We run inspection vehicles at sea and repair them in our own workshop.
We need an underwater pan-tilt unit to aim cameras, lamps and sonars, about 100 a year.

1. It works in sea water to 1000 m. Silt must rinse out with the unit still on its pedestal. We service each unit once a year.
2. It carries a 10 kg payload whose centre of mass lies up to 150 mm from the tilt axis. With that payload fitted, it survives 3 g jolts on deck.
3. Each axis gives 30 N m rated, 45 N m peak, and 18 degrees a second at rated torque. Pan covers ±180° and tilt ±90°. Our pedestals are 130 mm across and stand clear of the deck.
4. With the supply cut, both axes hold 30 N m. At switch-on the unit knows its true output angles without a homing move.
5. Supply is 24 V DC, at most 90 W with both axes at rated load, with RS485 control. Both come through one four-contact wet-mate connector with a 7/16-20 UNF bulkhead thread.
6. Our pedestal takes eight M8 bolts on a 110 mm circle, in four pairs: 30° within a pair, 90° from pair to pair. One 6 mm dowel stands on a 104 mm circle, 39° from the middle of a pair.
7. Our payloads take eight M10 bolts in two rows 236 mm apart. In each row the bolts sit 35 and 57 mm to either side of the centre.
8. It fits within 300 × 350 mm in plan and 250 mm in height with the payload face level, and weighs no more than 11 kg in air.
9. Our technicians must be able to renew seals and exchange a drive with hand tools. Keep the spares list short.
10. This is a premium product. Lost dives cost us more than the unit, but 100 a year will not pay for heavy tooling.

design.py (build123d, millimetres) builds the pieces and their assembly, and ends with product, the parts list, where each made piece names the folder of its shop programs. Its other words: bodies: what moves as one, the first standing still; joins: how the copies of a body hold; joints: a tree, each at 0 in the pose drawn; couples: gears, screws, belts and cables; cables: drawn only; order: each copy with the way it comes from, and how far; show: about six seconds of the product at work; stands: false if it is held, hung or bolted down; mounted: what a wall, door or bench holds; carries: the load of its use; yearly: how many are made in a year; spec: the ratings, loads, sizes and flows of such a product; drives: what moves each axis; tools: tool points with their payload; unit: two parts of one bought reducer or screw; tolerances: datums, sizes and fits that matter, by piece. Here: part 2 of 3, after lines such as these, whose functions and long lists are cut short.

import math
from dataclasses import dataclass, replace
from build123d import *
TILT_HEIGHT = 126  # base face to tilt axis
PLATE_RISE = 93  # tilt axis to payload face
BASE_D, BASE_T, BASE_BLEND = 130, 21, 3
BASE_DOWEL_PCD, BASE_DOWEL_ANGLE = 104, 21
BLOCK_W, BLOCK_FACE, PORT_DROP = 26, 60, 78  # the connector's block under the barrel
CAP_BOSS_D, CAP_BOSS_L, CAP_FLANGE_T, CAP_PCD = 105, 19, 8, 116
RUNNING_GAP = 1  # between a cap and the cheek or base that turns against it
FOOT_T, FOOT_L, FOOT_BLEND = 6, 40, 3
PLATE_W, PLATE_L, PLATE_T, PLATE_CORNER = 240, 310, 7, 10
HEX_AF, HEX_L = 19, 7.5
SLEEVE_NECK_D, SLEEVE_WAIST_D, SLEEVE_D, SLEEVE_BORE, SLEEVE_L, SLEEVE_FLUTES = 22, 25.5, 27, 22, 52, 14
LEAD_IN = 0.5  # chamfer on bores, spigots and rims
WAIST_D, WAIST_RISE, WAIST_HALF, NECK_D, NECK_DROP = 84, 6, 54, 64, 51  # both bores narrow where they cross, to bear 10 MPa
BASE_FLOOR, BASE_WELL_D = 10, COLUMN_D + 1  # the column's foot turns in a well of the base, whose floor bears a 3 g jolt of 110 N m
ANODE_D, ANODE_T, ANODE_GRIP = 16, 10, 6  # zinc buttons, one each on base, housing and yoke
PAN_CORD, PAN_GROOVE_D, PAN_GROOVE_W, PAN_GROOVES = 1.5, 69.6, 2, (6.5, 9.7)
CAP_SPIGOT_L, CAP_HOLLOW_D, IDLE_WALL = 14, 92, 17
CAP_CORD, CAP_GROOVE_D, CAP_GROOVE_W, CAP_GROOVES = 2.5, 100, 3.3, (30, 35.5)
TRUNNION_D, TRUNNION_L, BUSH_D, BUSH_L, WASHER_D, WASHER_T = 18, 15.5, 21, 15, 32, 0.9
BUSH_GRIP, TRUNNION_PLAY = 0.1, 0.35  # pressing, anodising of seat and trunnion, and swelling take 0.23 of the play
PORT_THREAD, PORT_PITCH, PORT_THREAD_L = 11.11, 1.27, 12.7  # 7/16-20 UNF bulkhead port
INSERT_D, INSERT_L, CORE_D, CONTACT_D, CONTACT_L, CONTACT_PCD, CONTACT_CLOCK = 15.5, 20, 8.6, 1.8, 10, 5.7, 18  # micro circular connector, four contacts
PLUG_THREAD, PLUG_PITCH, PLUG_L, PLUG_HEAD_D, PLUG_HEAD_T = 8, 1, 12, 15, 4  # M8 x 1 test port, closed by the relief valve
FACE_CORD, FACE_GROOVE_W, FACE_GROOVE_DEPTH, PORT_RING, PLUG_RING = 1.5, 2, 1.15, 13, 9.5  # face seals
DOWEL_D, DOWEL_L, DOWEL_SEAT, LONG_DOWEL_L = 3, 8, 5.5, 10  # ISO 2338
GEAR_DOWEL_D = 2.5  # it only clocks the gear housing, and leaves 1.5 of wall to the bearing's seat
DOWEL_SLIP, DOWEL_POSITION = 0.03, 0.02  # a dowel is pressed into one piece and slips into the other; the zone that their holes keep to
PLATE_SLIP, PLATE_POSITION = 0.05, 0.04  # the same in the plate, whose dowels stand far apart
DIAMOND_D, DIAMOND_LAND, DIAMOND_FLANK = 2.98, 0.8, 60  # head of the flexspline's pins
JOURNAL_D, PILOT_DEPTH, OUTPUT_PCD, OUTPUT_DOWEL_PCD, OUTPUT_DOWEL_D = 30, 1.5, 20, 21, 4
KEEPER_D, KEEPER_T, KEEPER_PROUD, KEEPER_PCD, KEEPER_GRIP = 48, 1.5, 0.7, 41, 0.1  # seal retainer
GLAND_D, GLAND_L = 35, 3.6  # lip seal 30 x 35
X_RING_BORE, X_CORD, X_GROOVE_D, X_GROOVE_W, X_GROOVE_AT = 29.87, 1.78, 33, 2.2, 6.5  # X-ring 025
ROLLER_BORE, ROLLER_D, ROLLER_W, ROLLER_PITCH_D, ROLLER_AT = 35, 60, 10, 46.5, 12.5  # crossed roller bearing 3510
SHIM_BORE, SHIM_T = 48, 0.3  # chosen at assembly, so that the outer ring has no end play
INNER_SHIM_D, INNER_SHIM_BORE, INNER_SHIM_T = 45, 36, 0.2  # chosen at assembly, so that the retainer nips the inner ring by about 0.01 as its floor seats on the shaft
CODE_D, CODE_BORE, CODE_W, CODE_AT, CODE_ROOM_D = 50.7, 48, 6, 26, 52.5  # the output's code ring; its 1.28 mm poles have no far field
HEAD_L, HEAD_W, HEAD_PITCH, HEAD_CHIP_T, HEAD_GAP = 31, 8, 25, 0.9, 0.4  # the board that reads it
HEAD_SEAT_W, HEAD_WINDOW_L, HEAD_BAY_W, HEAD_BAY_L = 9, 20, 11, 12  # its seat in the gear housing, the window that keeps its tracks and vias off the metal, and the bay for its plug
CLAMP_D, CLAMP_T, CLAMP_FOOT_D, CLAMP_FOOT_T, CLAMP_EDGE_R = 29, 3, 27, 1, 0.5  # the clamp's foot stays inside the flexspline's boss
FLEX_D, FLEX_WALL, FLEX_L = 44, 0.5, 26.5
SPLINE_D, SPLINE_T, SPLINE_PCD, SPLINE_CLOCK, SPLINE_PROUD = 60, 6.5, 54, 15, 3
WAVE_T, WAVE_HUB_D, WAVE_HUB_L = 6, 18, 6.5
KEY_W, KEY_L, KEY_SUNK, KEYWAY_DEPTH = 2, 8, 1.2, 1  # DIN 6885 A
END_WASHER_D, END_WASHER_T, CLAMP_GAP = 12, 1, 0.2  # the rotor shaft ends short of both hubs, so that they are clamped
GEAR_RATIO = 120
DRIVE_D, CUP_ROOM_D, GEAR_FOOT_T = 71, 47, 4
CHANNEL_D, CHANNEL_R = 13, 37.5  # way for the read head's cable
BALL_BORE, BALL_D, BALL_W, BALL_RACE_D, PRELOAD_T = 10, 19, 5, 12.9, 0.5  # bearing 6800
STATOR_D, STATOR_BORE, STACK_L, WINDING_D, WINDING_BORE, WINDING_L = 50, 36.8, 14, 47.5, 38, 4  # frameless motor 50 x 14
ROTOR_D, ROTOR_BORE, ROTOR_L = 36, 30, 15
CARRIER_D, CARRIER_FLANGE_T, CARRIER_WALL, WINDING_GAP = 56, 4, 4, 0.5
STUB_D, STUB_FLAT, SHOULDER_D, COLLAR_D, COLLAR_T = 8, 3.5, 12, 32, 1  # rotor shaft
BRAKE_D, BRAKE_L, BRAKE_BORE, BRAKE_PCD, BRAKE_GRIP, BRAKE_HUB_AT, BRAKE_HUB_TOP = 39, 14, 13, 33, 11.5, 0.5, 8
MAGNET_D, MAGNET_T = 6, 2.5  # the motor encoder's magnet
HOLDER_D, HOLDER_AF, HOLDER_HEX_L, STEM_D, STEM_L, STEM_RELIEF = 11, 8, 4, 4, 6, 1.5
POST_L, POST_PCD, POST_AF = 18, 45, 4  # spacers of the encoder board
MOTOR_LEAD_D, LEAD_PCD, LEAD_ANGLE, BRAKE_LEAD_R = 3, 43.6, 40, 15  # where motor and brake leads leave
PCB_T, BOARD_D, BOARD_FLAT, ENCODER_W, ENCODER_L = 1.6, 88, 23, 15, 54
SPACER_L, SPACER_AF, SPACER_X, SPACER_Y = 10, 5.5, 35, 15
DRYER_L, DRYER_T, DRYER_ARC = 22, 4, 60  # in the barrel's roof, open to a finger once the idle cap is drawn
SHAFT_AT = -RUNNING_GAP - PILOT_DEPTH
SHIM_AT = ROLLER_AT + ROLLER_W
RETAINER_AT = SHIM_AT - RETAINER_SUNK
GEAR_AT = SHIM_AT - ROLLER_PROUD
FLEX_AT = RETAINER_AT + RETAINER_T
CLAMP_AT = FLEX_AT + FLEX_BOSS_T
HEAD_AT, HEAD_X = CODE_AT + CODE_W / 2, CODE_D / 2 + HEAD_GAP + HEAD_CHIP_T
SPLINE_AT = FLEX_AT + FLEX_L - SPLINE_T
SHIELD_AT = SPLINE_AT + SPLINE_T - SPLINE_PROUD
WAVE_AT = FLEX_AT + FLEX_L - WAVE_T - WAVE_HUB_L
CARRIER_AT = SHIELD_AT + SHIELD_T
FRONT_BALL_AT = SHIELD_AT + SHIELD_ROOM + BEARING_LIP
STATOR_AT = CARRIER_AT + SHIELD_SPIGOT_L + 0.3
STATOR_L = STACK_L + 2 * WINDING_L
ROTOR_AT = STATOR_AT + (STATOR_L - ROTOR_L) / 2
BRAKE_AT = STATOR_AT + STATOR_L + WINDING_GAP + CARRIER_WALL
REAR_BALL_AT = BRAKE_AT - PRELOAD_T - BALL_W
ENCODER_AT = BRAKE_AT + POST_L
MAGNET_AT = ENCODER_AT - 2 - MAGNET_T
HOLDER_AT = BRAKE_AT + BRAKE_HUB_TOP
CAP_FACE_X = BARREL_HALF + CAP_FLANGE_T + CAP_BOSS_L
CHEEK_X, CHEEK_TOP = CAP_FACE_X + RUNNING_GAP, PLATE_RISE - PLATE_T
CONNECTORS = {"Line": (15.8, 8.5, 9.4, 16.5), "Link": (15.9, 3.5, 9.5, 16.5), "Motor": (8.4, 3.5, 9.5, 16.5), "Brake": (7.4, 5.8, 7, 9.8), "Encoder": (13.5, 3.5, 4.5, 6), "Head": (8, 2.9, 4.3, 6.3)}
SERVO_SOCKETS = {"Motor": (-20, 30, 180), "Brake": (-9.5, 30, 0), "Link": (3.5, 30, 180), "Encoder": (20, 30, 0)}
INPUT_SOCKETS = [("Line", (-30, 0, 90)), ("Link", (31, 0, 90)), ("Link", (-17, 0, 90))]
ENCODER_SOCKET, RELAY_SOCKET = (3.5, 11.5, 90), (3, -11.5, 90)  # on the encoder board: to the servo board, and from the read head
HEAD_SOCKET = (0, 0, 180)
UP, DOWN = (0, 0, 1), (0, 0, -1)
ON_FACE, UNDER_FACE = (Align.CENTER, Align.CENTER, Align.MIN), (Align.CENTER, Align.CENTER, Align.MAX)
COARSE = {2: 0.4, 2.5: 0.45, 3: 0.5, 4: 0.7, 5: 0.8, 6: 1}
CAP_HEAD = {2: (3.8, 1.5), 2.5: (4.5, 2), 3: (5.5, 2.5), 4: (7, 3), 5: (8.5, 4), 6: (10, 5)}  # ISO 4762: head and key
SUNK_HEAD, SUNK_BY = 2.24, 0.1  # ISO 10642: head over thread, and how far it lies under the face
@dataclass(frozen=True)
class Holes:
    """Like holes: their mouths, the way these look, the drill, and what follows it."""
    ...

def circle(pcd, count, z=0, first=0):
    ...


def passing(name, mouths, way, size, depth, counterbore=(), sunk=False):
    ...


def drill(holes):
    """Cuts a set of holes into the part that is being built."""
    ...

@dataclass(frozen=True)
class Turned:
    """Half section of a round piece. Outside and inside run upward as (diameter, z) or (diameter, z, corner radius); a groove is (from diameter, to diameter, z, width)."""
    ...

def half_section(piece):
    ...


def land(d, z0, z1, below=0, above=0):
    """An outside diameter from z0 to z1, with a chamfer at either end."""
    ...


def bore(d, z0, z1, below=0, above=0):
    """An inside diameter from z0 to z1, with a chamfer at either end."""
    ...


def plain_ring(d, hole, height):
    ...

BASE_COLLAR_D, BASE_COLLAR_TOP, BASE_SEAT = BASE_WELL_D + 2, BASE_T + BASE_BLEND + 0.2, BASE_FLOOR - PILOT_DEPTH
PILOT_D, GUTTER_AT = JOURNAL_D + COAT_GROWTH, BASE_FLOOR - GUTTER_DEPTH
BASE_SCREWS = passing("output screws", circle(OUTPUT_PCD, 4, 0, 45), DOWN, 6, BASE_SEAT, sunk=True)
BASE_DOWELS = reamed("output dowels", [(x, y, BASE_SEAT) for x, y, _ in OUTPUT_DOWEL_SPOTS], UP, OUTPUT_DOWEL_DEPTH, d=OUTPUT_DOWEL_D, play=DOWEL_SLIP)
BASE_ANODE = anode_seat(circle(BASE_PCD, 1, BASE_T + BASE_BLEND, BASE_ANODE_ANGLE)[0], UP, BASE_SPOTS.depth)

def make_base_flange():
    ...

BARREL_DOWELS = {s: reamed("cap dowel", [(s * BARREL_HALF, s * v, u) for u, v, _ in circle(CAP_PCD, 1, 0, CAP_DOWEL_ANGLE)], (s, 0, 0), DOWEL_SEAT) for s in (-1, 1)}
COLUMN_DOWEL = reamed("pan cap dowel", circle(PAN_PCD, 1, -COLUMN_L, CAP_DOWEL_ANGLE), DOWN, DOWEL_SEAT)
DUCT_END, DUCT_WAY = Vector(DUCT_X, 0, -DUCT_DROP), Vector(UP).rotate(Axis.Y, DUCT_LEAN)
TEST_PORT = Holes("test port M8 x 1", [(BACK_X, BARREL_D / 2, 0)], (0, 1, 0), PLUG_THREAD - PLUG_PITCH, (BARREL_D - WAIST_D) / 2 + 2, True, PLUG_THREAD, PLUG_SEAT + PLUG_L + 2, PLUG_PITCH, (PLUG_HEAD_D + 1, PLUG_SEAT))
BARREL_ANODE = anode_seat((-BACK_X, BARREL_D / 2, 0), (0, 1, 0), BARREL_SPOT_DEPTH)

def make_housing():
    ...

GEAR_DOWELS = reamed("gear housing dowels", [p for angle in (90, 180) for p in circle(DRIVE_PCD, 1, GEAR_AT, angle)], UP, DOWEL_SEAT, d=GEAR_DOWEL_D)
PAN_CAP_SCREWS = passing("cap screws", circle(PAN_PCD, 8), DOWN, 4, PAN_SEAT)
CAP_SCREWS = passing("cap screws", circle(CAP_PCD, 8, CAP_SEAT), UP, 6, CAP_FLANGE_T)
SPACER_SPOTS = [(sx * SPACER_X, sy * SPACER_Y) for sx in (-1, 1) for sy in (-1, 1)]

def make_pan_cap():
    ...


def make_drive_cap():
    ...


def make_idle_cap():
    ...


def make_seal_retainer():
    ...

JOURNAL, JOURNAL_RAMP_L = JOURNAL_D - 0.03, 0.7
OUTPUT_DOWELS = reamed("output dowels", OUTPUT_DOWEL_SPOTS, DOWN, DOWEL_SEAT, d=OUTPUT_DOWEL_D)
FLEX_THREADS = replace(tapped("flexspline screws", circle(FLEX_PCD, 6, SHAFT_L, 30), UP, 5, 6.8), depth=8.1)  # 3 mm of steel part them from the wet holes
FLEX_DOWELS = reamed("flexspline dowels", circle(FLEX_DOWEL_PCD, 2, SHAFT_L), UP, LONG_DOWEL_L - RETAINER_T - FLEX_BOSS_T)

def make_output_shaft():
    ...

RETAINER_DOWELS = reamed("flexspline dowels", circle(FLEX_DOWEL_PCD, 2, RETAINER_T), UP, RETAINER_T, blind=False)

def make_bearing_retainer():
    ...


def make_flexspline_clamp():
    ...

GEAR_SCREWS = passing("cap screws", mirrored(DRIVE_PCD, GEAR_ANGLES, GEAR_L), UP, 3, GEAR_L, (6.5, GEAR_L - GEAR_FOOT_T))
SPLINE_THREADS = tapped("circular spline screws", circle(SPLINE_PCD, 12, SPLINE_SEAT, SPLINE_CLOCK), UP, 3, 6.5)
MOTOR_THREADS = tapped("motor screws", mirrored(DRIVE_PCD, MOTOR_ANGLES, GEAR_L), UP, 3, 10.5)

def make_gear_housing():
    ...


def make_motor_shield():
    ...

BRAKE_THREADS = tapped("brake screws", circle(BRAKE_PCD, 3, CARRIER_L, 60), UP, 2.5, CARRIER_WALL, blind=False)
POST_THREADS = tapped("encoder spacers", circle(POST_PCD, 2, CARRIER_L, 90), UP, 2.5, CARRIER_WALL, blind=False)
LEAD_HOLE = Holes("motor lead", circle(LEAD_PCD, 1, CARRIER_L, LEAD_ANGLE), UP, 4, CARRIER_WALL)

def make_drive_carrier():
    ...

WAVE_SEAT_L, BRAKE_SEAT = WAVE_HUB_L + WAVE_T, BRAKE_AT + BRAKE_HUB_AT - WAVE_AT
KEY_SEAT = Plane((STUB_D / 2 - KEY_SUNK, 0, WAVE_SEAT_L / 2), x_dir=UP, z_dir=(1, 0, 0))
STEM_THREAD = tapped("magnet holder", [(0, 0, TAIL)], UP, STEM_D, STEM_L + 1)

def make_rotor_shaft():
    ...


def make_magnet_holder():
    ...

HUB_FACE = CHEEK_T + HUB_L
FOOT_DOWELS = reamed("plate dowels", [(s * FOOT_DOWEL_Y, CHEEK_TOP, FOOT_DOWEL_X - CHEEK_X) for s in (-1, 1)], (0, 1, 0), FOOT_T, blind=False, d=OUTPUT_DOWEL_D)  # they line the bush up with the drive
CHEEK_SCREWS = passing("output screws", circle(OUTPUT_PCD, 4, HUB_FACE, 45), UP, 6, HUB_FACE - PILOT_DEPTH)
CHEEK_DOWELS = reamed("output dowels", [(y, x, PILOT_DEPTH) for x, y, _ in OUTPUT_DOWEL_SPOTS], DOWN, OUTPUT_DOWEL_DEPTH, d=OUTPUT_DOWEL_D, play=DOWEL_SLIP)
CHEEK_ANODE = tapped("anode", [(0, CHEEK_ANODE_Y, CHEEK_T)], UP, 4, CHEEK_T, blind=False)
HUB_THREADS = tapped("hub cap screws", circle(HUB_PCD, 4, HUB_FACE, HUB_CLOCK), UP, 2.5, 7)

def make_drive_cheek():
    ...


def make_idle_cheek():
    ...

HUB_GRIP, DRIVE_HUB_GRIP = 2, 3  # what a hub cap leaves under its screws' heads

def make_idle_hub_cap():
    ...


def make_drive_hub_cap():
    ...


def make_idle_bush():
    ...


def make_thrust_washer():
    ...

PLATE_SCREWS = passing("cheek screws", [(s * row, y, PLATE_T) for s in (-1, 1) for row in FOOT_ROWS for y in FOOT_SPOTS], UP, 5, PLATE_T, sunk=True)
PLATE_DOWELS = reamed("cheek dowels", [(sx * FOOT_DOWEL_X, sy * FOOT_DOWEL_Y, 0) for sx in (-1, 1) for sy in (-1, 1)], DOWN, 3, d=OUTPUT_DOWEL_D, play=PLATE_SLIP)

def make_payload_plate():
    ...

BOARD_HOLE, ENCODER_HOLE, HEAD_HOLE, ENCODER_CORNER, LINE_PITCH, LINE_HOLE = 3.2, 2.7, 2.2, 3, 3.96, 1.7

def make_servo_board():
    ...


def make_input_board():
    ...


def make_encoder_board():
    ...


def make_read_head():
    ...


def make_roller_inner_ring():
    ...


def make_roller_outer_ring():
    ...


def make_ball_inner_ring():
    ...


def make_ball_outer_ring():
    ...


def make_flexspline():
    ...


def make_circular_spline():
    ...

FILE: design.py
def make_wave_generator():
    cam = FLEX_D - 2 * FLEX_WALL - 0.1
    with BuildPart() as generator:
        revolve(half_section(Turned([*land(WAVE_HUB_D, 0, WAVE_HUB_L, below=LEAD_IN), *land(cam, WAVE_HUB_L, WAVE_SEAT_L, LEAD_IN, LEAD_IN)], bore(STUB_D, 0, WAVE_SEAT_L, above=0.3))), Axis.Z)
        Box(STUB_D / 2 + KEYWAY_DEPTH, KEY_W, WAVE_SEAT_L, align=(Align.MIN, Align.CENTER, Align.MIN), mode=Mode.SUBTRACT)
    return generator.part


def make_stator():
    back = WINDING_L + STACK_L
    outside = [*land(WINDING_D, 0, WINDING_L, below=LEAD_IN), *land(STATOR_D, WINDING_L, back, 0.3, 0.3), *land(WINDING_D, back, STATOR_L, above=LEAD_IN)]
    inside = [*bore(WINDING_BORE, 0, WINDING_L, below=LEAD_IN), *bore(STATOR_BORE, WINDING_L, back), *bore(WINDING_BORE, back, STATOR_L, above=LEAD_IN)]
    with BuildPart() as stator:
        revolve(half_section(Turned(outside, inside)), Axis.Z)
    return stator.part


def make_rotor():
    with BuildPart() as rotor:
        revolve(half_section(Turned(land(ROTOR_D, 0, ROTOR_L), bore(ROTOR_BORE, 0, ROTOR_L, 0.3, 0.3))), Axis.Z)
    return rotor.part


def make_brake_body():
    inside = [*bore(BRAKE_BORE, 0, 2), *bore(28, 2, 4), *bore(BRAKE_BORE, 4, BRAKE_L)]
    with BuildPart() as brake:
        revolve(half_section(Turned(land(BRAKE_D, 0, BRAKE_L, 0.3, 0.3), inside)), Axis.Z)
        drill(passing("screws", circle(BRAKE_PCD, 3, BRAKE_L, 60), UP, 2.5, BRAKE_L, (4.8, BRAKE_L - BRAKE_GRIP)))
    return brake.part


def make_brake_disc():
    hub, top = BRAKE_BORE - 1, BRAKE_HUB_TOP
    with BuildPart() as disc:
        revolve(half_section(Turned([*land(hub, BRAKE_HUB_AT, 2.1), *land(27, 2.1, 3.9), *land(hub, 3.9, top)], bore(STUB_D, BRAKE_HUB_AT, top, below=0.3))), Axis.Z)
        with Locations((STUB_FLAT + 0.03, 0, top)):
            Box(1, 5, 6, align=(Align.MIN, Align.CENTER, Align.MAX))
    return disc.part


def make_disc_magnet():
    with BuildPart() as magnet:
        revolve(half_section(Turned(land(MAGNET_D, 0, MAGNET_T, 0.15, 0.15))), Axis.Z)
    return magnet.part


def make_lip_seal():
    with BuildPart() as seal:
        revolve(half_section(Turned(land(GLAND_D, 0, GLAND_L, above=0.4), bore(JOURNAL, 0, GLAND_L, above=0.4))), Axis.Z)
        with BuildSketch():
            Circle(GLAND_D / 2 - 0.6)
            Circle(JOURNAL / 2 + 0.6, mode=Mode.SUBTRACT)
        extrude(amount=GLAND_L - 1.2, mode=Mode.SUBTRACT)
    return seal.part


def make_x_ring():
    with BuildPart() as ring:
        with BuildSketch(Plane.XZ):
            with Locations(((X_RING_BORE + X_CORD) / 2, 0)):
                RectangleRounded(X_CORD, X_CORD, 0.35)
                with PolarLocations(X_CORD / 2 + 0.4, 4):
                    Circle(0.6, mode=Mode.SUBTRACT)
        revolve(axis=Axis.Z)
    return ring.part


def o_ring(hole, cord):
    with BuildPart() as ring:
        Torus((hole + cord) / 2, cord / 2)
    return ring.part


# ---------------------------------------------------------------- connector, fittings and fasteners
def cut_face_groove(hole):
    add(plain_ring(hole + 2 * FACE_GROOVE_W, hole, FACE_GROOVE_DEPTH), mode=Mode.SUBTRACT)


def hexagon(across_flats, z=0):
    with BuildSketch(Plane.XY.offset(z)) as sketch:
        RegularPolygon(across_flats / 2, 6, major_radius=False)
    return sketch.sketch


def make_connector_body():
    with BuildPart() as body:
        extrude(hexagon(HEX_AF), HEX_L)
        revolve(half_section(Turned(land(HEX_AF + 3, 0, HEX_L, 1, 1))), Axis.Z, mode=Mode.INTERSECT)
        revolve(half_section(Turned(land(PORT_THREAD, -PORT_THREAD_L, 0, below=0.8))), Axis.Z)
        cut_face_groove(PORT_RING)
        Hole(CORE_D / 2)
    return body.part


CONTACTS = sorted(circle(CONTACT_PCD, 4, -PORT_THREAD_L, CONTACT_CLOCK), key=lambda p: -p[1])


def make_connector_insert():
    with BuildPart() as insert:
        revolve(half_section(Turned([*land(CORE_D, -HEX_L - PORT_THREAD_L, 0), *land(INSERT_D - 2, 0, 3.1), *land(INSERT_D, 3.1, INSERT_L, above=LEAD_IN)])), Axis.Z)
        with Locations(*CONTACTS):
            Hole(CONTACT_D / 2)
    return insert.part


def make_locking_sleeve():
    half = SLEEVE_L / 2
    outside = [(SLEEVE_NECK_D - 1, 0), (SLEEVE_NECK_D, LEAD_IN), (SLEEVE_WAIST_D, half - LEAD_IN), (SLEEVE_D, half), (SLEEVE_D, SLEEVE_L, 1)]
    inside = [*bore(INSERT_D - 1.9, 0, 3), *bore(INSERT_D + 0.5, 3, half), *bore(SLEEVE_BORE, half, SLEEVE_L, above=LEAD_IN)]
    with BuildPart() as sleeve:
        revolve(half_section(Turned(outside, inside)), Axis.Z)
        with BuildSketch(Plane.XY.offset(half - 1)):
            with PolarLocations(SLEEVE_D / 2 + 0.6, SLEEVE_FLUTES):
                Circle(1.3)
        extrude(amount=half - 1, mode=Mode.SUBTRACT)
    return sleeve.part


def make_relief_valve():
    """Drawn closed, in one piece: the sea presses the poppet home, and pressure inside lifts it against its spring."""
    with BuildPart() as valve:
        revolve(half_section(Turned([*land(PLUG_THREAD, -PLUG_L, 0, below=0.7), *land(PLUG_HEAD_D, 0, PLUG_HEAD_T, above=LEAD_IN)])), Axis.Z)
        cut_face_groove(PLUG_RING)
        for d, core, z0, z1 in ((5, 2.5, -PLUG_L, -2), (8.4, 7.8, PLUG_HEAD_T - 1, PLUG_HEAD_T)):  # the spring's room, and the poppet's edge
            revolve(half_section(Turned(land(d, z0, z1), bore(core, z0, z1))), Axis.Z, mode=Mode.SUBTRACT)
        drill(Holes("for a pin key", circle(11.5, 2, PLUG_HEAD_T), UP, 1.8, 2))
    return valve.part


def make_desiccant():
    with BuildPart() as pad:
        revolve(half_section(Turned(land(WAIST_D, 0, DRYER_L), bore(WAIST_D - 2 * DRYER_T, 0, DRYER_L, 1, 1))), Axis.Z, DRYER_ARC)
    return pad.part


def plug_outline(kind, z, grip=0):
    """A board plug's section, with the rib that keys it."""
    width, depth = CONNECTORS[kind][:2]
    with BuildSketch(Plane.XY.offset(z)) as sketch:
        Rectangle(width - 1.6 + grip, depth - 1.2 + grip)
        with Locations((width / 4, 0)):
            Rectangle(1, depth / 2, align=(Align.CENTER, Align.MIN))
    return sketch.sketch


def board_socket(kind):
    width, depth, height, _ = CONNECTORS[kind]
    with BuildPart() as socket:
        Box(width, depth, height, align=ON_FACE)
        extrude(plug_outline(kind, 2), height, mode=Mode.SUBTRACT)
    return socket.part


def board_plug(kind):
    width, depth, height, mated = CONNECTORS[kind]
    with BuildPart() as plug:
        extrude(plug_outline(kind, 2, grip=0.04), mated - 2)
        with Locations((0, 0, mated)):
            Box(width, depth - 1.2, 0.8, align=UNDER_FACE)
    return plug.part


def spacer(size, length, across_flats, stud):
    with BuildPart() as post:
        extrude(hexagon(across_flats), length)
        revolve(half_section(Turned(land(size, -stud, 0, below=0.3))), Axis.Z)
        drill(Holes("thread", [(0, 0, length)], UP, size, 6))
    return post.part


def cap_screw(size, length):
    head, key = CAP_HEAD[size]
    with BuildPart() as screw:
        revolve(half_section(Turned([*land(size, -length, 0, below=size / 10), *land(head, 0, size, above=size / 10)])), Axis.Z)
        extrude(hexagon(key, size), -0.55 * size, mode=Mode.SUBTRACT)
    return screw.part


def sunk_screw(size, length, key):
    head = SUNK_HEAD * size
    with BuildPart() as screw:
        revolve(half_section(Turned([*land(size, -length, (size - head) / 2, below=size / 10), (head, 0)])), Axis.Z)
        extrude(hexagon(key), -0.44 * size, mode=Mode.SUBTRACT)
    return screw.part


def button_screw(size, length, key):
    head, height = 1.9 * size, 0.55 * size
    with BuildPart() as screw:
        revolve(half_section(Turned([*land(size, -length, 0, below=size / 10), (head, 0), (head, height, 0.85 * height)])), Axis.Z)
        extrude(hexagon(key, height), -0.35 * size, mode=Mode.SUBTRACT)
    return screw.part


def make_key():
    with BuildPart() as key:
        with BuildSketch():
            SlotOverall(KEY_L, KEY_W)
        extrude(amount=KEY_W)
    return key.part


def make_anode():
    with BuildPart() as anode:
        revolve(half_section(Turned([(ANODE_D, 0), (ANODE_D, ANODE_T, 2)])), Axis.Z)
        drill(passing("screw", [(0, 0, ANODE_T)], UP, 4, ANODE_T, (7.5, ANODE_T - ANODE_GRIP)))
    return anode.part


def make_lock_nut():
    with BuildPart() as nut:
        extrude(hexagon(8), 4.7)
        revolve(half_section(Turned([(7.5, 4.7), (6.4, 6.2)])), Axis.Z)
        Hole(2.5)
    return nut.part


def pin(d, length):
    with BuildPart() as dowel:
        revolve(half_section(Turned(land(d, 0, length, 0.3, 0.3))), Axis.Z)
    return dowel.part


def make_diamond_pin():
    """Its head bears only on two lands, which stand across the line between the pins."""
    with BuildPart() as dowel:
        revolve(half_section(Turned([*land(DOWEL_D, 0, FLEX_DOWELS.finish_depth, below=0.3), *land(DIAMOND_D, FLEX_DOWELS.finish_depth, LONG_DOWEL_L, above=0.3)])), Axis.Z)
        flank_y = math.sqrt(DIAMOND_D**2 - DIAMOND_LAND**2) / 2
        tip_x = DIAMOND_LAND / 2 + flank_y / math.tan(math.radians(DIAMOND_FLANK))
        tip_y = tip_x * math.tan(math.radians(DIAMOND_FLANK))
        with BuildSketch(Plane.XY.offset(FLEX_DOWELS.finish_depth)):
            Circle(DOWEL_D)
            Polygon((tip_x, 0), (0, tip_y), (-tip_x, 0), (0, -tip_y), align=None, mode=Mode.SUBTRACT)
        extrude(amount=LONG_DOWEL_L, mode=Mode.SUBTRACT)
    return dowel.part


# ---------------------------------------------------------------- places
def frame(origin, x_dir, z_dir):
    return Plane(origin, x_dir=x_dir, z_dir=z_dir).location


def seat_of(holes):
    """The floor of the first hole's counterbore, or its mouth, with z looking out."""
    return Plane(holes.mouths[0], z_dir=holes.way).offset(-holes.counterbore[1] if holes.counterbore else 0).location


FLIP = Rot(180, 0, 0)
CENTRE = Pos(0, 0, TILT_HEIGHT)
PAN = Pos(0, 0, BASE_FLOOR + RUNNING_GAP)
TILT = frame((-CAP_FACE_X, 0, TILT_HEIGHT), UP, (1, 0, 0))
IDLE = frame((CAP_FACE_X, 0, TILT_HEIGHT), UP, (-1, 0, 0))
LEFT = frame((-CHEEK_X, 0, TILT_HEIGHT), (0, -1, 0), (-1, 0, 0))
RIGHT = frame((CHEEK_X, 0, TILT_HEIGHT), (0, 1, 0), (1, 0, 0))
PLATE = Pos(0, 0, TILT_HEIGHT + CHEEK_TOP)
BULKHEAD = frame((BLOCK_FACE, 0, TILT_HEIGHT - PORT_DROP), UP, (1, 0, 0))
PLUG = CENTRE * seat_of(TEST_PORT)
ANODES = [seat_of(BASE_ANODE), CENTRE * seat_of(BARREL_ANODE), LEFT * seat_of(CHEEK_ANODE)]
HEADS = [drive * frame((HEAD_X, 0, HEAD_AT), (0, 1, 0), (1, 0, 0)) for drive in (PAN, TILT)]
DRYER = frame((WAIST_HALF - 2, 0, TILT_HEIGHT + WAIST_RISE), UP, (-1, 0, 0)) * Rot(0, 0, -DRYER_ARC / 2)
TIER = SPACER_L + PCB_T
SERVOS = [IDLE * Pos(0, 0, IDLE_WALL + SPACER_L), IDLE * Pos(0, 0, IDLE_WALL + SPACER_L + TIER) * Rot(0, 0, 180)]
INPUT = IDLE * Pos(0, 0, IDLE_WALL + SPACER_L + 2 * TIER)


def in_drives(station, spots=((0, 0),)):
    """Places at a station of the pan cartridge, then of the tilt cartridge."""
    return [drive * Pos(spot[0], spot[1], station) for drive in (PAN, TILT) for spot in spots]


def on_board(board, spot):
    return board * Pos(spot[0], spot[1], PCB_T) * Rot(0, 0, spot[2])


def lying_on_board(board, spot):
    """A side-entry socket, which opens toward the spot's -y."""
    _, depth, height, _ = CONNECTORS["Head"]
    return on_board(board, spot) * Pos(0, height / 2, depth / 2) * Rot(90, 0, 0)


SOCKETS = {kind: [on_board(board, SERVO_SOCKETS[kind]) for board in SERVOS if kind in SERVO_SOCKETS] + [on_board(INPUT, spot) for k, spot in INPUT_SOCKETS if k == kind] for kind in CONNECTORS}
SOCKETS["Encoder"] += [on_board(place, ENCODER_SOCKET) for place in in_drives(ENCODER_AT)]
SOCKETS["Head"] += [lying_on_board(head, HEAD_SOCKET) for head in HEADS] + [lying_on_board(place, RELAY_SOCKET) for place in in_drives(ENCODER_AT)]

if __name__ == "__main__":
    def at(places, piece):
        return [place * piece for place in places]

    dowel = pin(DOWEL_D, DOWEL_L)
    assembly = Compound(children=[
        Location() * make_base_flange(),  # Base flange-1
        CENTRE * make_housing(),  # Housing-1
        PAN * make_pan_cap(),  # Pan cap-1
        TILT * make_drive_cap(),  # Drive cap-1
        IDLE * make_idle_cap(),  # Idle cap-1
        LEFT * make_drive_cheek(),  # Drive cheek-1
        RIGHT * make_idle_cheek(),  # Idle cheek-1
        LEFT * Pos(0, 0, HUB_FACE) * make_drive_hub_cap(),  # Drive hub cap-1
        RIGHT * Pos(0, 0, HUB_FACE) * make_idle_hub_cap(),  # Idle hub cap-1
        RIGHT * make_idle_bush(),  # Idle bush-1
        IDLE * Pos(0, 0, -WASHER_T) * make_thrust_washer(),  # Thrust washer-1
        PLATE * make_payload_plate(),  # Payload plate-1

        *at(in_drives(-KEEPER_PROUD), make_seal_retainer()),  # Seal retainer
        *at(in_drives(KEEPER_T), make_lip_seal()),  # Lip seal
        *at(in_drives(X_GROOVE_AT + X_GROOVE_W / 2), make_x_ring()),  # X-ring
        *at(in_drives(SHAFT_AT), make_output_shaft()),  # Output shaft
        *at(in_drives(ROLLER_AT), make_roller_inner_ring()),  # Roller bearing inner ring
        *at(in_drives(ROLLER_AT), make_roller_outer_ring()),  # Roller bearing outer ring
        *at(in_drives(SHIM_AT), plain_ring(ROLLER_D - 0.2, SHIM_BORE, SHIM_T)),  # Bearing shim
        *at(in_drives(SHIM_AT), plain_ring(INNER_SHIM_D, INNER_SHIM_BORE, INNER_SHIM_T)),  # Inner ring shim
        *at(in_drives(RETAINER_AT), make_bearing_retainer()),  # Bearing retainer
        *at(in_drives(CODE_AT), plain_ring(CODE_D, CODE_BORE, CODE_W)),  # Ring magnet
        *at(HEADS, make_read_head()),  # Read head board
        *at(in_drives(GEAR_AT), make_gear_housing()),  # Gear housing
        *at(in_drives(FLEX_AT), make_flexspline()),  # Flexspline
        *at(in_drives(CLAMP_AT), make_flexspline_clamp()),  # Flexspline clamp
        *at(in_drives(SPLINE_AT), make_circular_spline()),  # Circular spline
        *at(in_drives(WAVE_AT), make_wave_generator()),  # Wave generator
        *at([p * KEY_SEAT.location for p in in_drives(WAVE_AT)], make_key()),  # Rotor key
        *at(in_drives(WAVE_AT - END_WASHER_T), plain_ring(END_WASHER_D, 3.2, END_WASHER_T)),  # Rotor end washer
        *at(in_drives(SHIELD_AT), make_motor_shield()),  # Motor shield
        *at(in_drives(CARRIER_AT), make_drive_carrier()),  # Drive carrier
        *at(in_drives(STATOR_AT), make_stator()),  # Stator
        *at(in_drives(ROTOR_AT), make_rotor()),  # Rotor
        *at(in_drives(WAVE_AT), make_rotor_shaft()),  # Rotor shaft
        *at(in_drives(FRONT_BALL_AT) + in_drives(REAR_BALL_AT), make_ball_inner_ring()),  # Ball bearing inner ring
        *at(in_drives(FRONT_BALL_AT) + in_drives(REAR_BALL_AT), make_ball_outer_ring()),  # Ball bearing outer ring
        *at(in_drives(REAR_BALL_AT + BALL_W), plain_ring(BALL_D - 0.8, 15, PRELOAD_T)),  # Wave washer
        *at(in_drives(BRAKE_AT - CARRIER_WALL, LEAD_HOLE.mouths), plain_ring(LEAD_HOLE.d, MOTOR_LEAD_D, CARRIER_WALL)),  # Lead grommet
        *at(in_drives(BRAKE_AT), make_brake_body()),  # Brake body
        *at(in_drives(BRAKE_AT), make_brake_disc()),  # Brake disc
        *at(in_drives(HOLDER_AT), make_magnet_holder()),  # Magnet holder
        *at(in_drives(MAGNET_AT), make_disc_magnet()),  # Disc magnet
        *at(in_drives(BRAKE_AT, POST_THREADS.mouths), spacer(2.5, POST_L, POST_AF, CARRIER_WALL)),  # Encoder spacer
        *at([p * FLIP for p in in_drives(ENCODER_AT + PCB_T)], make_encoder_board()),  # Encoder board

        *at(SERVOS, make_servo_board()),  # Servo board
        INPUT * make_input_board(),  # Input board-1
        *at([IDLE * Pos(x, y, IDLE_WALL + k * TIER) for k in range(3) for x, y in SPACER_SPOTS], spacer(3, SPACER_L, SPACER_AF, 6)),  # Board spacer
        *at(SOCKETS["Line"], board_socket("Line")),  # Line socket
        *at(SOCKETS["Line"], board_plug("Line")),  # Line plug
        *at(SOCKETS["Link"], board_socket("Link")),  # Link socket
        *at(SOCKETS["Link"], board_plug("Link")),  # Link plug
        *at(SOCKETS["Motor"], board_socket("Motor")),  # Motor socket
        *at(SOCKETS["Motor"], board_plug("Motor")),  # Motor plug
        *at(SOCKETS["Brake"], board_socket("Brake")),  # Brake socket
        *at(SOCKETS["Brake"], board_plug("Brake")),  # Brake plug
        *at(SOCKETS["Encoder"], board_socket("Encoder")),  # Encoder socket
        *at(SOCKETS["Encoder"], board_plug("Encoder")),  # Encoder plug
        *at(SOCKETS["Head"], board_socket("Head")),  # Head socket
        *at(SOCKETS["Head"], board_plug("Head")),  # Head plug
        DRYER * make_desiccant(),  # Desiccant-1
        *at(ANODES, make_anode()),  # Anode
        BULKHEAD * make_connector_body(),  # Connector body-1
        BULKHEAD * Pos(0, 0, HEX_L) * make_connector_insert(),  # Connector insert-1
        *at([BULKHEAD * Pos(p) for p in CONTACTS], pin(CONTACT_D, PORT_THREAD_L + HEX_L + INSERT_L + CONTACT_L)),  # Connector contact
        BULKHEAD * Pos(0, 0, HEX_L) * make_locking_sleeve(),  # Locking sleeve-1
        BULKHEAD * Pos(0, 0, FACE_GROOVE_DEPTH / 2) * o_ring(PORT_RING, FACE_CORD),  # Connector O-ring-1
        PLUG * make_relief_valve(),  # Relief valve-1
        PLUG * Pos(0, 0, FACE_GROOVE_DEPTH / 2) * o_ring(PLUG_RING, FACE_CORD),  # Relief valve O-ring-1
        *at([PAN * Pos(0, 0, z + PAN_GROOVE_W / 2) for z in PAN_GROOVES], o_ring(PAN_GROOVE_D - 0.1, PAN_CORD)),  # Column O-ring
        *at([cap * Pos(0, 0, z + CAP_GROOVE_W / 2) for cap in (TILT, IDLE) for z in CAP_GROOVES], o_ring(CAP_GROOVE_D, CAP_CORD)),  # Barrel O-ring

        *at([cap * Pos(x, y, CAP_BOSS_L) * FLIP for cap in (TILT, IDLE) for x, y, _ in CAP_SCREWS.mouths], cap_screw(6, 20)),  # Barrel screw
        *at([PAN * Pos(x, y) * FLIP for x, y, _ in PAN_CAP_SCREWS.mouths], cap_screw(4, 12)),  # Column screw
        *at([Pos(x, y, SUNK_BY) * FLIP for x, y, _ in BASE_SCREWS.mouths], sunk_screw(6, 16, 4)),  # Base screw
        *at([LEFT * Pos(x, y, HUB_FACE + DRIVE_HUB_GRIP) for x, y, _ in CHEEK_SCREWS.mouths], cap_screw(6, 25)),  # Drive hub screw
        *at([RIGHT * Pos(x, y, HUB_FACE + HUB_GRIP) for x, y, _ in HUB_THREADS.mouths], cap_screw(2.5, 8)),  # Idle hub screw
        *at([PLATE * Pos(x, y, PLATE_T - SUNK_BY) for x, y, _ in PLATE_SCREWS.mouths], sunk_screw(5, 20, 3)),  # Plate screw
        *at([PLATE * Pos(x, y, -FOOT_T) * FLIP for x, y, _ in PLATE_SCREWS.mouths], make_lock_nut()),  # Plate nut
        *at([p * Pos(0, 0, ANODE_GRIP) for p in ANODES], cap_screw(4, 12)),  # Anode screw
        *at(in_drives(GEAR_AT + GEAR_FOOT_T, GEAR_SCREWS.mouths), cap_screw(3, 10)),  # Gear housing screw
        *at(in_drives(CLAMP_AT + CLAMP_T, FLEX_THREADS.mouths), cap_screw(5, 14)),  # Flexspline screw
        *at(in_drives(SPLINE_AT + SPLINE_T, SPLINE_THREADS.mouths), button_screw(3, 12, 2)),  # Circular spline screw
        *at(in_drives(CARRIER_AT + CARRIER_FLANGE_T, MOTOR_THREADS.mouths), cap_screw(3, 20)),  # Carrier screw
        *at(in_drives(BRAKE_AT + BRAKE_GRIP, BRAKE_THREADS.mouths), cap_screw(2.5, 16)),  # Brake screw
        *at(in_drives(ENCODER_AT + PCB_T, POST_THREADS.mouths), cap_screw(2.5, 6)),  # Encoder screw
        *at([p * FLIP for p in in_drives(WAVE_AT - END_WASHER_T)], cap_screw(3, 10)),  # Rotor end screw
        *at([head * Pos(side * HEAD_PITCH / 2, 0, PCB_T) for head in HEADS for side in (-1, 1)], cap_screw(2, 5)),  # Read head screw

        *at([INPUT * Pos(x, y, PCB_T) for x, y in SPACER_SPOTS], cap_screw(3, 6)),  # Board screw
        *at(in_drives(SHAFT_AT + DOWEL_SEAT - LONG_DOWEL_L, OUTPUT_DOWELS.mouths), pin(OUTPUT_DOWEL_D, LONG_DOWEL_L)),  # Output dowel
        *at([PLATE * Pos(x, y, -DOWEL_SEAT) for x, y, _ in PLATE_DOWELS.mouths], pin(OUTPUT_DOWEL_D, DOWEL_L)),  # Plate dowel
        *at(in_drives(CLAMP_AT - LONG_DOWEL_L, FLEX_DOWELS.mouths), make_diamond_pin()),  # Flexspline dowel
        *at(in_drives(GEAR_AT - DOWEL_SEAT, GEAR_DOWELS.mouths), pin(GEAR_DOWEL_D, DOWEL_L)),  # Gear housing dowel
        *at([CENTRE * seat_of(h) * Pos(0, 0, -DOWEL_SEAT) for h in (COLUMN_DOWEL, *BARREL_DOWELS.values())], dowel),  # Cap dowel
    ])


# ---------------------------------------------------------------- harness
def waypoint(place, point=(0, 0, 0), way=UP):
    """A cable's point and heading, given in the frame of a piece of the housing."""
    start = (place * Pos(point)).position
    return ["housing", [round(v, 2) for v in start], [round(v, 3) for v in (place * Pos(point) * Pos(way)).position - start]]


def at_plug(kind, index, leaving=False, along=0):
    return waypoint(SOCKETS[kind][index], (along, 0, CONNECTORS[kind][3]), UP if leaving else DOWN)


def service_loop(x, y, z, radius, drift, first=0):
    """Quarter points of the slack that lets the idle cap be drawn out: a loop from its lowest point round to it again; a negative radius hangs it downward."""
    turns = [(k, math.sin(k * math.pi / 2), math.cos(k * math.pi / 2)) for k in range(first, 5)]
    return [waypoint(CENTRE, (x + abs(radius) * s, y + drift * k / 4, z + radius * (1 - c)), (c, 0, math.copysign(1, radius) * s)) for k, s, c in turns]


def cable(d, colour, *points):
    return {"d": d, "finish": f"{colour} plastic", "through": list(points)}


def line_lead(k, colour):
    """One of the connector's four leads: up the duct, over the waist's lip, and through a standing loop to the input board; the idle cap can be drawn 130 mm before it is taut."""
    lane, bend, port_bend = k - 1.5, 7, 5
    y, beside, home = 1.8 * lane, 14 + 2.1 * lane, LINE_PITCH * lane
    floor, loop_x, loop_top = INPUT_SOCKETS[0][1][0], 28, -7
    turn_centre = (BULKHEAD * Pos(CONTACTS[k]) * Pos(port_bend, 0, 0)).position
    return cable(
        1.6, colour,
        waypoint(BULKHEAD, CONTACTS[k], DOWN),
        *[waypoint(Pos(turn_centre), way.rotate(Axis.Y, -90) * port_bend, way) for way in (DUCT_WAY.rotate(Axis.Y, -60), DUCT_WAY)],
        waypoint(CENTRE, DUCT_END + DUCT_WAY * 25 + Vector(0, y, 0), DUCT_WAY),
        waypoint(CENTRE, (WAIST_HALF + 1.2, beside - 2, floor - 4), (0, 0.5, 1)),
        waypoint(CENTRE, (WAIST_HALF - bend, beside, floor + 4), (-1, 0, 0)),
        waypoint(CENTRE, (loop_x + 9, beside, loop_top - 9)),
        waypoint(CENTRE, (loop_x, (beside + home) / 2, loop_top), (-1, -0.7, 0)),
        waypoint(CENTRE, (loop_x - 6, home, loop_top - 10), DOWN),
        at_plug("Line", 0, along=home),
    )


def head_lead(n, drive):
    """From the read head along the floor of the channel and round the carrier to the encoder board; it is laid taut on the bench."""
    d = 2.2
    channel, sleeve = CHANNEL_R - CHANNEL_D / 2 + d / 2 + 0.1, CARRIER_D / 2 + d / 2 + 1
    return cable(
        d, "black",
        at_plug("Head", n, leaving=True),
        *[waypoint(drive, (channel, 0, station)) for station in (HEAD_AT + HEAD_BAY_L + 1, CARRIER_AT + CARRIER_FLANGE_T - 1)],
        waypoint(drive, (sleeve, 0, CARRIER_AT + CARRIER_FLANGE_T + 7), (-0.1, 0, 1)),
        waypoint(drive, (math.sqrt(sleeve**2 - RELAY_SOCKET[1] ** 2), RELAY_SOCKET[1], BRAKE_AT + 4)),
        at_plug("Head", n + 2),
    )


def motor_lead(drive):
    x, y, _ = LEAD_HOLE.mouths[0]
    return [waypoint(drive, (x, y, station)) for station in (STATOR_AT + STATOR_L, BRAKE_AT)]


def brake_lead(drive):
    return waypoint(drive, (BRAKE_LEAD_R, 0, BRAKE_AT + BRAKE_L))


# ---------------------------------------------------------------- lists for the product
def copies(name, count, block=1):
    """The names of the first, second, ... run of so many copies."""
    return [f"{name}-{(block - 1) * count + k + 1}" for k in range(count)]


def made(folder, material, finish, *holes):
    threads = [
        {"male": False, "d": h.finish_d, "pitch": h.pitch, "from": list(mouth), "to": list(Vector(mouth) - Vector(h.way) * h.finish_depth)}
        for h in holes for mouth in h.mouths
    ]
    return {"folder": folder, "material": material, "finish": finish, **({"threads": threads} if threads else {})}


def bought(name, material, finish, grams, *threads):
    return {"bought": name, "material": material, "finish": finish, "grams": grams, **({"threads": list(threads)} if threads else {})}


def thread(male, d, pitch, start, end):
    return {"male": male, "d": d, "pitch": pitch, "from": [0, 0, start], "to": [0, 0, end]}


def wet(name):
    return {"bought": name, "material": "stainless steel 316", "finish": "stainless steel"}


def nitrile(hole, cord):
    return {"bought": f"ORING {hole:g}x{cord:g}", "material": "rubber NBR", "finish": "black rubber"}


def close_positions(*sets, zone=DOWEL_POSITION, **words):
    """Dowel holes, each set reamed in one set-up."""
    return {"general": "ISO 2768-mK", **words, "features": [
        {"at": list(Vector(mouth) - Vector(h.way) * h.finish_depth / 2), "d": h.finish_d, "size": "H7", "position": zone}
        for h in sets for mouth in h.mouths
    ]}


def put(names, way=None, travel=30):
    names = [names] if isinstance(names, str) else names
    return {"put": names, "from": list(way), "travel": travel} if way else {"put": names}


def output_side(n):
    """What turns with the output of cartridge n."""
    singles = ["Output shaft", "Roller bearing inner ring", "Inner ring shim", "Bearing retainer", "Ring magnet", "Flexspline", "Flexspline clamp"]
    return [f"{name}-{n}" for name in singles] + copies("Flexspline screw", 6, n) + copies("Flexspline dowel", 2, n) + copies("Output dowel", 3, n)


def rotor_side(n):
    singles = ["Rotor shaft", "Rotor", "Wave generator", "Rotor key", "Rotor end washer", "Rotor end screw", "Brake disc", "Magnet holder", "Disc magnet", "Ball bearing inner ring"]
    return [f"{name}-{n}" for name in singles] + [f"Ball bearing inner ring-{n + 2}"]


def cartridge_joins(n, cap):
    pairs = [
        ("Roller bearing inner ring", "Output shaft", "press"), ("Stator", "Drive carrier", "glue"), ("Rotor", "Rotor shaft", "glue"),
        ("Ring magnet", "Bearing retainer", "glue"), ("Disc magnet", "Magnet holder", "glue"), ("Lead grommet", "Drive carrier", "glue"),
    ]
    return [
        *[[f"{a}-{n}", f"{b}-{n}", how] for a, b, how in pairs],
        *[[f"Ball bearing inner ring-{k}", f"Rotor shaft-{n}", "press"] for k in (n, n + 2)],
        *[[name, f"Output shaft-{n}", "press"] for name in copies("Output dowel", 3, n) + copies("Flexspline dowel", 2, n)],
        [f"Seal retainer-{n}", cap, "press"],  # and captive behind the base or the cheek
        *[[name, cap, "press"] for name in copies("Gear housing dowel", 2, n)],
        *[[f"{kind} socket-{n + 2}", f"Encoder board-{n}", "solder"] for kind in ("Encoder", "Head")],
        [f"Head socket-{n}", f"Read head board-{n}", "solder"],
        *[[f"{kind} socket-{n}", f"Servo board-{n}", "solder"] for kind in SERVO_SOCKETS],
    ]


def cartridge_steps(n, axis, cap, rings, inward, sideways):
    """Builds cartridge n on its cap, as the group "<axis> cartridge"."""
    outward = [-v for v in inward]
    return [
        {"group": f"{axis} stator", "steps": [put(f"Drive carrier-{n}"), put(f"Lead grommet-{n}", inward), put(f"Stator-{n}", outward)]},
        {"group": f"{axis} motor", "steps": [
            put(f"Rotor shaft-{n}"),
            put(f"Rotor-{n}", outward, 45),
            put([f"Ball bearing inner ring-{n}", f"Ball bearing outer ring-{n}"], outward),
            put([f"Ball bearing inner ring-{n + 2}", f"Ball bearing outer ring-{n + 2}"], inward),
            put(f"Rotor key-{n}", sideways),
            put(f"Motor shield-{n}", outward),
            put(f"Wave generator-{n}", outward),
            put(f"Rotor end washer-{n}", outward),
            put(f"Rotor end screw-{n}", outward),
            put(f"@{axis} stator", inward, 50),
        ]},
        {"group": f"{axis} encoder", "steps": [put(f"Encoder board-{n}"), put([f"Encoder socket-{n + 2}", f"Head socket-{n + 2}"], inward)]},
        {"group": f"{axis} read head", "steps": [put(f"Read head board-{n}"), put(f"Head socket-{n}", sideways), put(f"Head plug-{n}", inward)]},
        {"group": f"{axis} gear housing", "steps": [put(f"Gear housing-{n}"), put(f"@{axis} read head", sideways), put(copies("Read head screw", 2, n), sideways)]},
        {"group": f"{axis} code ring", "steps": [put(f"Bearing retainer-{n}"), put(f"Ring magnet-{n}", inward)]},
        {"group": f"{axis} output", "steps": [
            put(f"Output shaft-{n}"),
            put([f"Roller bearing inner ring-{n}", f"Roller bearing outer ring-{n}"], inward),
            put(copies("Flexspline dowel", 2, n), inward),
            put(copies("Output dowel", 3, n), outward),
        ]},
        {"group": f"{axis} cartridge", "steps": [
            put(cap),
            put(f"X-ring-{n}", outward),
            put(copies("Gear housing dowel", 2, n), inward),
            put(f"@{axis} output", inward, 50),
            put(f"Bearing shim-{n}", inward),
            put(f"Inner ring shim-{n}", inward),
            put(f"@{axis} code ring", inward),
            put(f"Flexspline-{n}", inward),
            put(f"Flexspline clamp-{n}", inward),
            put(copies("Flexspline screw", 6, n), inward, 40),
            put(f"@{axis} gear housing", inward, 40),
            put(copies("Gear housing screw", 8, n), inward, 40),
            put(f"Circular spline-{n}", inward),
            put(copies("Circular spline screw", 12, n), inward),
            put(f"@{axis} motor", inward, 70),
            put(copies("Carrier screw", 4, n), inward, 70),
            put(f"Wave washer-{n}", inward),
            put([f"Brake body-{n}", f"Brake disc-{n}"], inward),
            put(copies("Brake screw", 3, n), inward),
            put(f"Magnet holder-{n}", inward),
            put(f"Disc magnet-{n}", inward),
            put(copies("Encoder spacer", 2, n), inward),
            put(f"@{axis} encoder", inward),
            put(copies("Encoder screw", 2, n), inward),
            put(f"Encoder plug-{n + 2}", inward),
            put(f"Head plug-{n + 2}", sideways, 65),
            put(f"Lip seal-{n}", outward),
            put(f"Seal retainer-{n}", outward),
            *[put(ring, inward, 110) for ring in rings],
        ]},
    ]


ALUMINIUM, BLACK, BARE = "aluminium 6061-T6", "black anodised", "aluminium"
REDUCER = "strain wave reducer component set, high-torque, size 17, 120:1, 51 N m mean, 70 N m peak"
MOTOR = "frameless brushless motor 50 x 14, 24 V 40 W, 0.54 N m (1.7 peak), 0.24 N m/A, 2.5 ohm"
BRAKE = "spring-applied brake 39 x 14, 24 V 7 W, 0.32 N m"
ROLLER = "crossed roller bearing RB3510, 35 x 60 x 10"
BULKHEAD_CONNECTOR = "wet-mate bulkhead connector, power inlet 24 V DC 10 A and RS485, 4 contacts, 7/16-20, with locking sleeve"
SERIES = {"Line": "JST VH 4-way, 10 A", "Link": "Molex Nano-Fit 6-way, 6.5 A", "Motor": "Molex Nano-Fit 3-way, 6.5 A", "Brake": "JST XH 2-way, 3 A", "Encoder": "JST ZH 8-way, 1 A", "Head": "JST SH 6-way, side entry, 1 A"}
TO_RIGHT, TO_LEFT, TO_BACK = (1, 0, 0), (-1, 0, 0), (0, 1, 0)
AXES_MEET = [0, 0, TILT_HEIGHT]

product = {
    "name": "Underwater pan-tilt unit",
    "yearly": 100,
    "pieces": {
        "Base flange": made("base_flange", ALUMINIUM, BLACK),
        "Housing": made("housing", ALUMINIUM, BLACK),
        "Pan cap": made("pan_cap", ALUMINIUM, BLACK),
        "Drive cap": made("drive_cap", ALUMINIUM, BLACK),
        "Idle cap": made("idle_cap", ALUMINIUM, BLACK),
        "Drive cheek": made("drive_cheek", ALUMINIUM, BLACK),
        "Idle cheek": made("idle_cheek", ALUMINIUM, BLACK),
        "Drive hub cap": made("drive_hub_cap", ALUMINIUM, BLACK),
        "Idle hub cap": made("idle_hub_cap", ALUMINIUM, BLACK),
        "Payload plate": made("payload_plate", ALUMINIUM, BLACK),
        "Idle bush": made("idle_bush", "acetal (POM)", "black plastic"),
        "Thrust washer": made("thrust_washer", "acetal (POM)", "black plastic"),
        "Seal retainer": made("seal_retainer", "acetal (POM)", "black plastic"),
        "Output shaft": made("output_shaft", "stainless steel 316", "stainless steel"),  # its journal is ground under size and carries 50 um of polished hard chrome
        "Bearing retainer": made("bearing_retainer", "stainless steel 303", "stainless steel"),
        "Flexspline clamp": made("flexspline_clamp", "stainless steel 303", "stainless steel"),
        "Gear housing": made("gear_housing", ALUMINIUM, BARE),
        "Motor shield": made("motor_shield", ALUMINIUM, BARE),
        "Drive carrier": made("drive_carrier", ALUMINIUM, BARE),
        "Rotor shaft": made("rotor_shaft", "alloy steel 42CrMo4", "steel", STEM_THREAD),
        "Magnet holder": {**made("magnet_holder", ALUMINIUM, BARE), "threads": [thread(True, STEM_D, COARSE[STEM_D], -STEM_RELIEF, -STEM_L)]},
        "Read head board": made("read_head_board", "FR4", "green plastic"),
        "Encoder board": made("encoder_board", "FR4", "green plastic"),
        "Servo board": made("servo_board", "FR4", "green plastic"),
        "Input board": made("input_board", "FR4", "green plastic"),
        "Flexspline": bought(REDUCER, "steel", "steel", 25),  # toothed, and pressed oval by the wave generator
        "Circular spline": bought(REDUCER, "steel", "blackened steel", 62),
        "Wave generator": bought(REDUCER, "steel", "steel", 63),
        "Rotor key": bought("parallel key DIN 6885 A 2 x 2 x 8", "steel", "steel", 0.2),
        "Rotor end washer": bought("large washer 3.2 x 12 x 1", "stainless steel 304", "stainless steel", 0.8),
        "Stator": bought(MOTOR, "steel", "copper", 100),  # laminations with a potted winding
        "Rotor": bought(MOTOR, "steel", "blackened steel", 35),  # a steel ring with magnets
        "Brake body": bought(BRAKE, "steel", "zinc steel", 72),
        "Brake disc": bought(BRAKE, "steel", "blackened steel", 8),  # the lined disc floats on its hub
        "Roller bearing inner ring": bought(ROLLER, "bearing steel 100Cr6", "steel", 52),  # the rollers lie between the rings
        "Roller bearing outer ring": bought(ROLLER, "bearing steel 100Cr6", "steel", 78),
        "Ball bearing inner ring": {"bought": "BEARING 6800"},
        "Ball bearing outer ring": {"bought": "BEARING 6800"},
        "Bearing shim": bought("shim ring DIN 988 48 x 60 x 0.3", "steel", "steel", 2.4),
        "Inner ring shim": bought("precision shim ring 36 x 45 x 0.2, from a set of 0.1 to 0.4 in steps of 0.01", "steel", "steel", 0.9),
        "Wave washer": bought("wave spring washer for a 19 mm bearing, 1.2 free, 90 N at 0.5", "spring steel", "steel", 0.2),
        "Lead grommet": bought("grommet sleeve 3 x 4 x 5", "rubber CR", "black rubber", 0.1),
        "Lip seal": bought("spring-energised rotary lip seal 30 x 35 x 3.6, filled PTFE, 15 MPa", "PTFE", "dark grey plastic", 1.5),
        "X-ring": bought("X-ring seal 29.87 x 1.78, 90 Shore A", "rubber NBR", "black rubber", 0.4),
        "Ring magnet": bought("magnetic nonius code ring 50.7 x 48 x 6, 64 and 63 pole pairs", "steel", "black plastic", 6),  # bonded ferrite on a steel ring
        "Disc magnet": {"bought": "MAGNET 6x2.5"},  # N35, magnetised across its diameter
        "Encoder spacer": bought("hex spacer M2.5 x 18, male-female", "brass", "brass", 2.5, thread(True, 2.5, 0.45, 0, -CARRIER_WALL), thread(False, 2.5, 0.45, POST_L, POST_L - 6)),
        "Board spacer": bought("hex spacer M3 x 10, male-female", "brass", "brass", 2.2, thread(True, 3, 0.5, 0, -6), thread(False, 3, 0.5, SPACER_L, SPACER_L - 6)),
        **{f"{kind} socket": bought(f"board header {series}", "PA6", "white plastic", 0.8) for kind, series in SERIES.items()},
        **{f"{kind} plug": bought(f"crimp plug {series}", "PA6", "white plastic", 0.6) for kind, series in SERIES.items()},
        "Desiccant": bought("silica gel pad 44 x 22 x 4, self-adhesive", "PET", "white plastic", 3),  # gel in a polyester pouch
        "Anode": bought("zinc button anode 16 x 10", "zinc", "zinc", 12),  # 9 Ah: changed at the yearly service
        "Connector body": bought(BULKHEAD_CONNECTOR, "brass", "brass", 26, thread(True, PORT_THREAD, PORT_PITCH, 0, -PORT_THREAD_L)),
        "Connector insert": bought(BULKHEAD_CONNECTOR, "rubber CR", "black rubber", 5),
        "Connector contact": bought(BULKHEAD_CONNECTOR, "brass", "brass", 0.3),
        "Locking sleeve": bought(BULKHEAD_CONNECTOR, "acetal (POM)", "#d0141e plastic", 15),
        "Relief valve": bought("pressure relief valve M8 x 1, opens outward at 0.05 MPa, bears 15 MPa from outside", "stainless steel 316", "stainless steel", 8, thread(True, PLUG_THREAD, PLUG_PITCH, 0, -PLUG_L)),
        "Connector O-ring": nitrile(PORT_RING, FACE_CORD),
        "Relief valve O-ring": nitrile(PLUG_RING, FACE_CORD),
        "Column O-ring": nitrile(PAN_GROOVE_D - 0.1, PAN_CORD),
        "Barrel O-ring": nitrile(CAP_GROOVE_D, CAP_CORD),
        # Wet screws are A4-80, and they, the dowels, the relief valve and the connector are set in PTFE isolating paste; dry screws are 10.9 or 12.9, in medium threadlocker
        "Barrel screw": wet("ISO4762 M6x20"),
        "Column screw": wet("ISO4762 M4x12"),
        "Base screw": wet("ISO10642 M6x16"),
        "Drive hub screw": wet("ISO4762 M6x25"),
        "Idle hub screw": wet("ISO4762 M2.5x8"),
        "Plate screw": wet("ISO10642 M5x20"),
        "Plate nut": wet("ISO7040 M5"),
        "Anode screw": wet("ISO4762 M4x12"),
        "Gear housing screw": {"bought": "ISO4762 M3x10"},
        "Flexspline screw": {"bought": "ISO4762 M5x14"},
        "Circular spline screw": {"bought": "ISO7380 M3x12"},
        "Carrier screw": {"bought": "ISO4762 M3x20"},
        "Brake screw": {"bought": "ISO4762 M2.5x16"},
        "Encoder screw": {"bought": "ISO4762 M2.5x6"},
        "Board screw": {"bought": "ISO4762 M3x6"},
        "Rotor end screw": {"bought": "ISO4762 M3x10"},
        "Read head screw": {"bought": "ISO4762 M2x5"},
        "Output dowel": wet("ISO2338 4x10"),
        "Plate dowel": wet("ISO2338 4x8"),
        "Cap dowel": wet("ISO2338 3x8"),
        "Gear housing dowel": {"bought": "ISO2338 2.5x8"},
        "Flexspline dowel": bought("diamond locating pin 3 x 10, shank m6, head 2.98, hardened", "steel", "steel", 0.45),  # the shaft's nose centres retainer and flexspline; the pins only clock them
    },
    "bodies": {
        "base": ["Base flange-1", "Anode-1", "Anode screw-1", *copies("Base screw", 4), *output_side(1)],
        "housing": [
            *[f"{name}-1" for name in ("Housing", "Pan cap", "Drive cap", "Idle cap", "Thrust washer", "Input board", "Desiccant", "Connector body", "Connector insert", "Locking sleeve", "Connector O-ring", "Relief valve", "Relief valve O-ring")],
            *[c for name in ("Seal retainer", "Lip seal", "X-ring", "Roller bearing outer ring", "Bearing shim", "Gear housing", "Circular spline", "Motor shield", "Drive carrier", "Stator", "Lead grommet", "Wave washer", "Brake body", "Read head board", "Encoder board", "Servo board", "Column O-ring") for c in copies(name, 2)],
            *[c for name in ("Ball bearing outer ring", "Gear housing dowel", "Encoder spacer", "Encoder screw", "Read head screw", "Board screw", "Connector contact", "Barrel O-ring") for c in copies(name, 4)],
            *[c for name in ("Column screw", "Carrier screw") for c in copies(name, 8)],
            *[c for name in ("Barrel screw", "Gear housing screw") for c in copies(name, 16)],
            *[c for kind, places in SOCKETS.items() for half in ("socket", "plug") for c in copies(f"{kind} {half}", len(places))],
            *copies("Circular spline screw", 24), *copies("Brake screw", 6), *copies("Board spacer", 12), *copies("Cap dowel", 3), "Anode-2", "Anode screw-2",
        ],
        "yoke": [
            "Payload plate-1", "Drive cheek-1", "Idle cheek-1", "Drive hub cap-1", "Idle hub cap-1", "Idle bush-1", "Anode-3", "Anode screw-3", *copies("Plate dowel", 4),
            *copies("Drive hub screw", 4), *copies("Idle hub screw", 4), *copies("Plate screw", 20), *copies("Plate nut", 20), *output_side(2),
        ],
        "pan rotor": rotor_side(1),
        "tilt rotor": rotor_side(2),
    },
    "joins": [
        *cartridge_joins(1, "Pan cap-1"),
        *cartridge_joins(2, "Drive cap-1"),
        *[[name, "Housing-1", "press"] for name in copies("Cap dowel", 3)],
        *[[name, "Input board-1", "solder"] for name in ("Line socket-1", "Link socket-3", "Link socket-4")],
        *[[f"{kind} plug-{k + 1}", f"{kind} socket-{k + 1}", "press"] for kind, places in SOCKETS.items() for k in range(len(places))],  # they latch, and come apart by hand
        ["Idle bush-1", "Idle cheek-1", "press"],  # and captive between the thrust washer and the hub cap
        *[[name, cheek, "press"] for n, cheek in ((1, "Drive cheek-1"), (2, "Idle cheek-1")) for name in copies("Plate dowel", 2, n)],
        ["Desiccant-1", "Housing-1", "glue"],
    ],
    "tolerances": {
        "Output shaft": close_positions(OUTPUT_DOWELS, FLEX_DOWELS),
        "Bearing retainer": close_positions(RETAINER_DOWELS),
        "Base flange": close_positions(BASE_DOWELS, datums=[[0, 0, BASE_SEAT], [PILOT_D / 2, 0, BASE_SEAT + PILOT_DEPTH / 2], list(circle(BASE_DOWEL_PCD, 1, BASE_T / 2, BASE_DOWEL_ANGLE)[0])]),
        "Drive cheek": close_positions(CHEEK_DOWELS, FOOT_DOWELS),
        "Idle cheek": close_positions(FOOT_DOWELS),
        "Payload plate": close_positions(PLATE_DOWELS, zone=PLATE_POSITION),
        "Idle cap": {"general": "ISO 2768-mK", "features": [{"at": [(TRUNNION_D - TRUNNION_PLAY) / 2, 0, -TRUNNION_L / 2], "size": "h8"}]},
        "Idle bush": {"general": "ISO 2768-mK", "features": [{"at": [TRUNNION_D / 2, 0, BUSH_L / 2], "size": "H8"}]},
    },
    "joints": [
        {"name": "pan", "type": "hinge", "on": "base", "moves": "housing", "at": AXES_MEET, "axis": UP, "range": [-180, 180]},
        {"name": "tilt", "type": "hinge", "on": "housing", "moves": "yoke", "at": AXES_MEET, "axis": TO_RIGHT, "range": [-90, 90]},
        {"name": "pan rotor", "type": "hinge", "on": "housing", "moves": "pan rotor", "at": list(in_drives(ROTOR_AT)[0].position), "axis": UP},
        {"name": "tilt rotor", "type": "hinge", "on": "housing", "moves": "tilt rotor", "at": list(in_drives(ROTOR_AT)[1].position), "axis": TO_RIGHT},
    ],
    # The pan flexspline stands still and the housing turns round it, so that rotor turns with its joint.
    "couples": [
        {"follows": "pan rotor", "drive": "pan", "ratio": GEAR_RATIO, "between": ["Wave generator-1", "Flexspline-1"], "unit": True},
        {"follows": "tilt rotor", "drive": "tilt", "ratio": -GEAR_RATIO, "between": ["Wave generator-2", "Flexspline-2"], "unit": True},
    ],
    # At 1000 m the lip seal drags up to 5.1 N m, the X-ring 0.7 and the bearing 1.6. Through 120:1 at 65%, 30 N m then ask 0.48 of the motor's 0.54 N m, and 45 ask 0.67.
    # 18 deg/s is 360 rpm: 16 V between phases at 30 N m, and 21 V at 45 with a hot winding. With a hot winding an axis takes 18 W of work, 19 of heat, 1.75 to hold the brake open at half voltage and 2 for its boards.
    "drives": [{"joint": axis, "by": [f"Stator-{n}", f"Rotor-{n}"], "rated": 30, "peak": 45, "speed": 18, "brake": True} for n, axis in ((1, "pan"), (2, "tilt"))],
    "tools": [{"on": "Payload plate-1", "at": [0, 0, TILT_HEIGHT + PLATE_RISE], "payload_kg": 10}],
    "carries": [{"on": ["Payload plate-1"], "newtons": 100}],
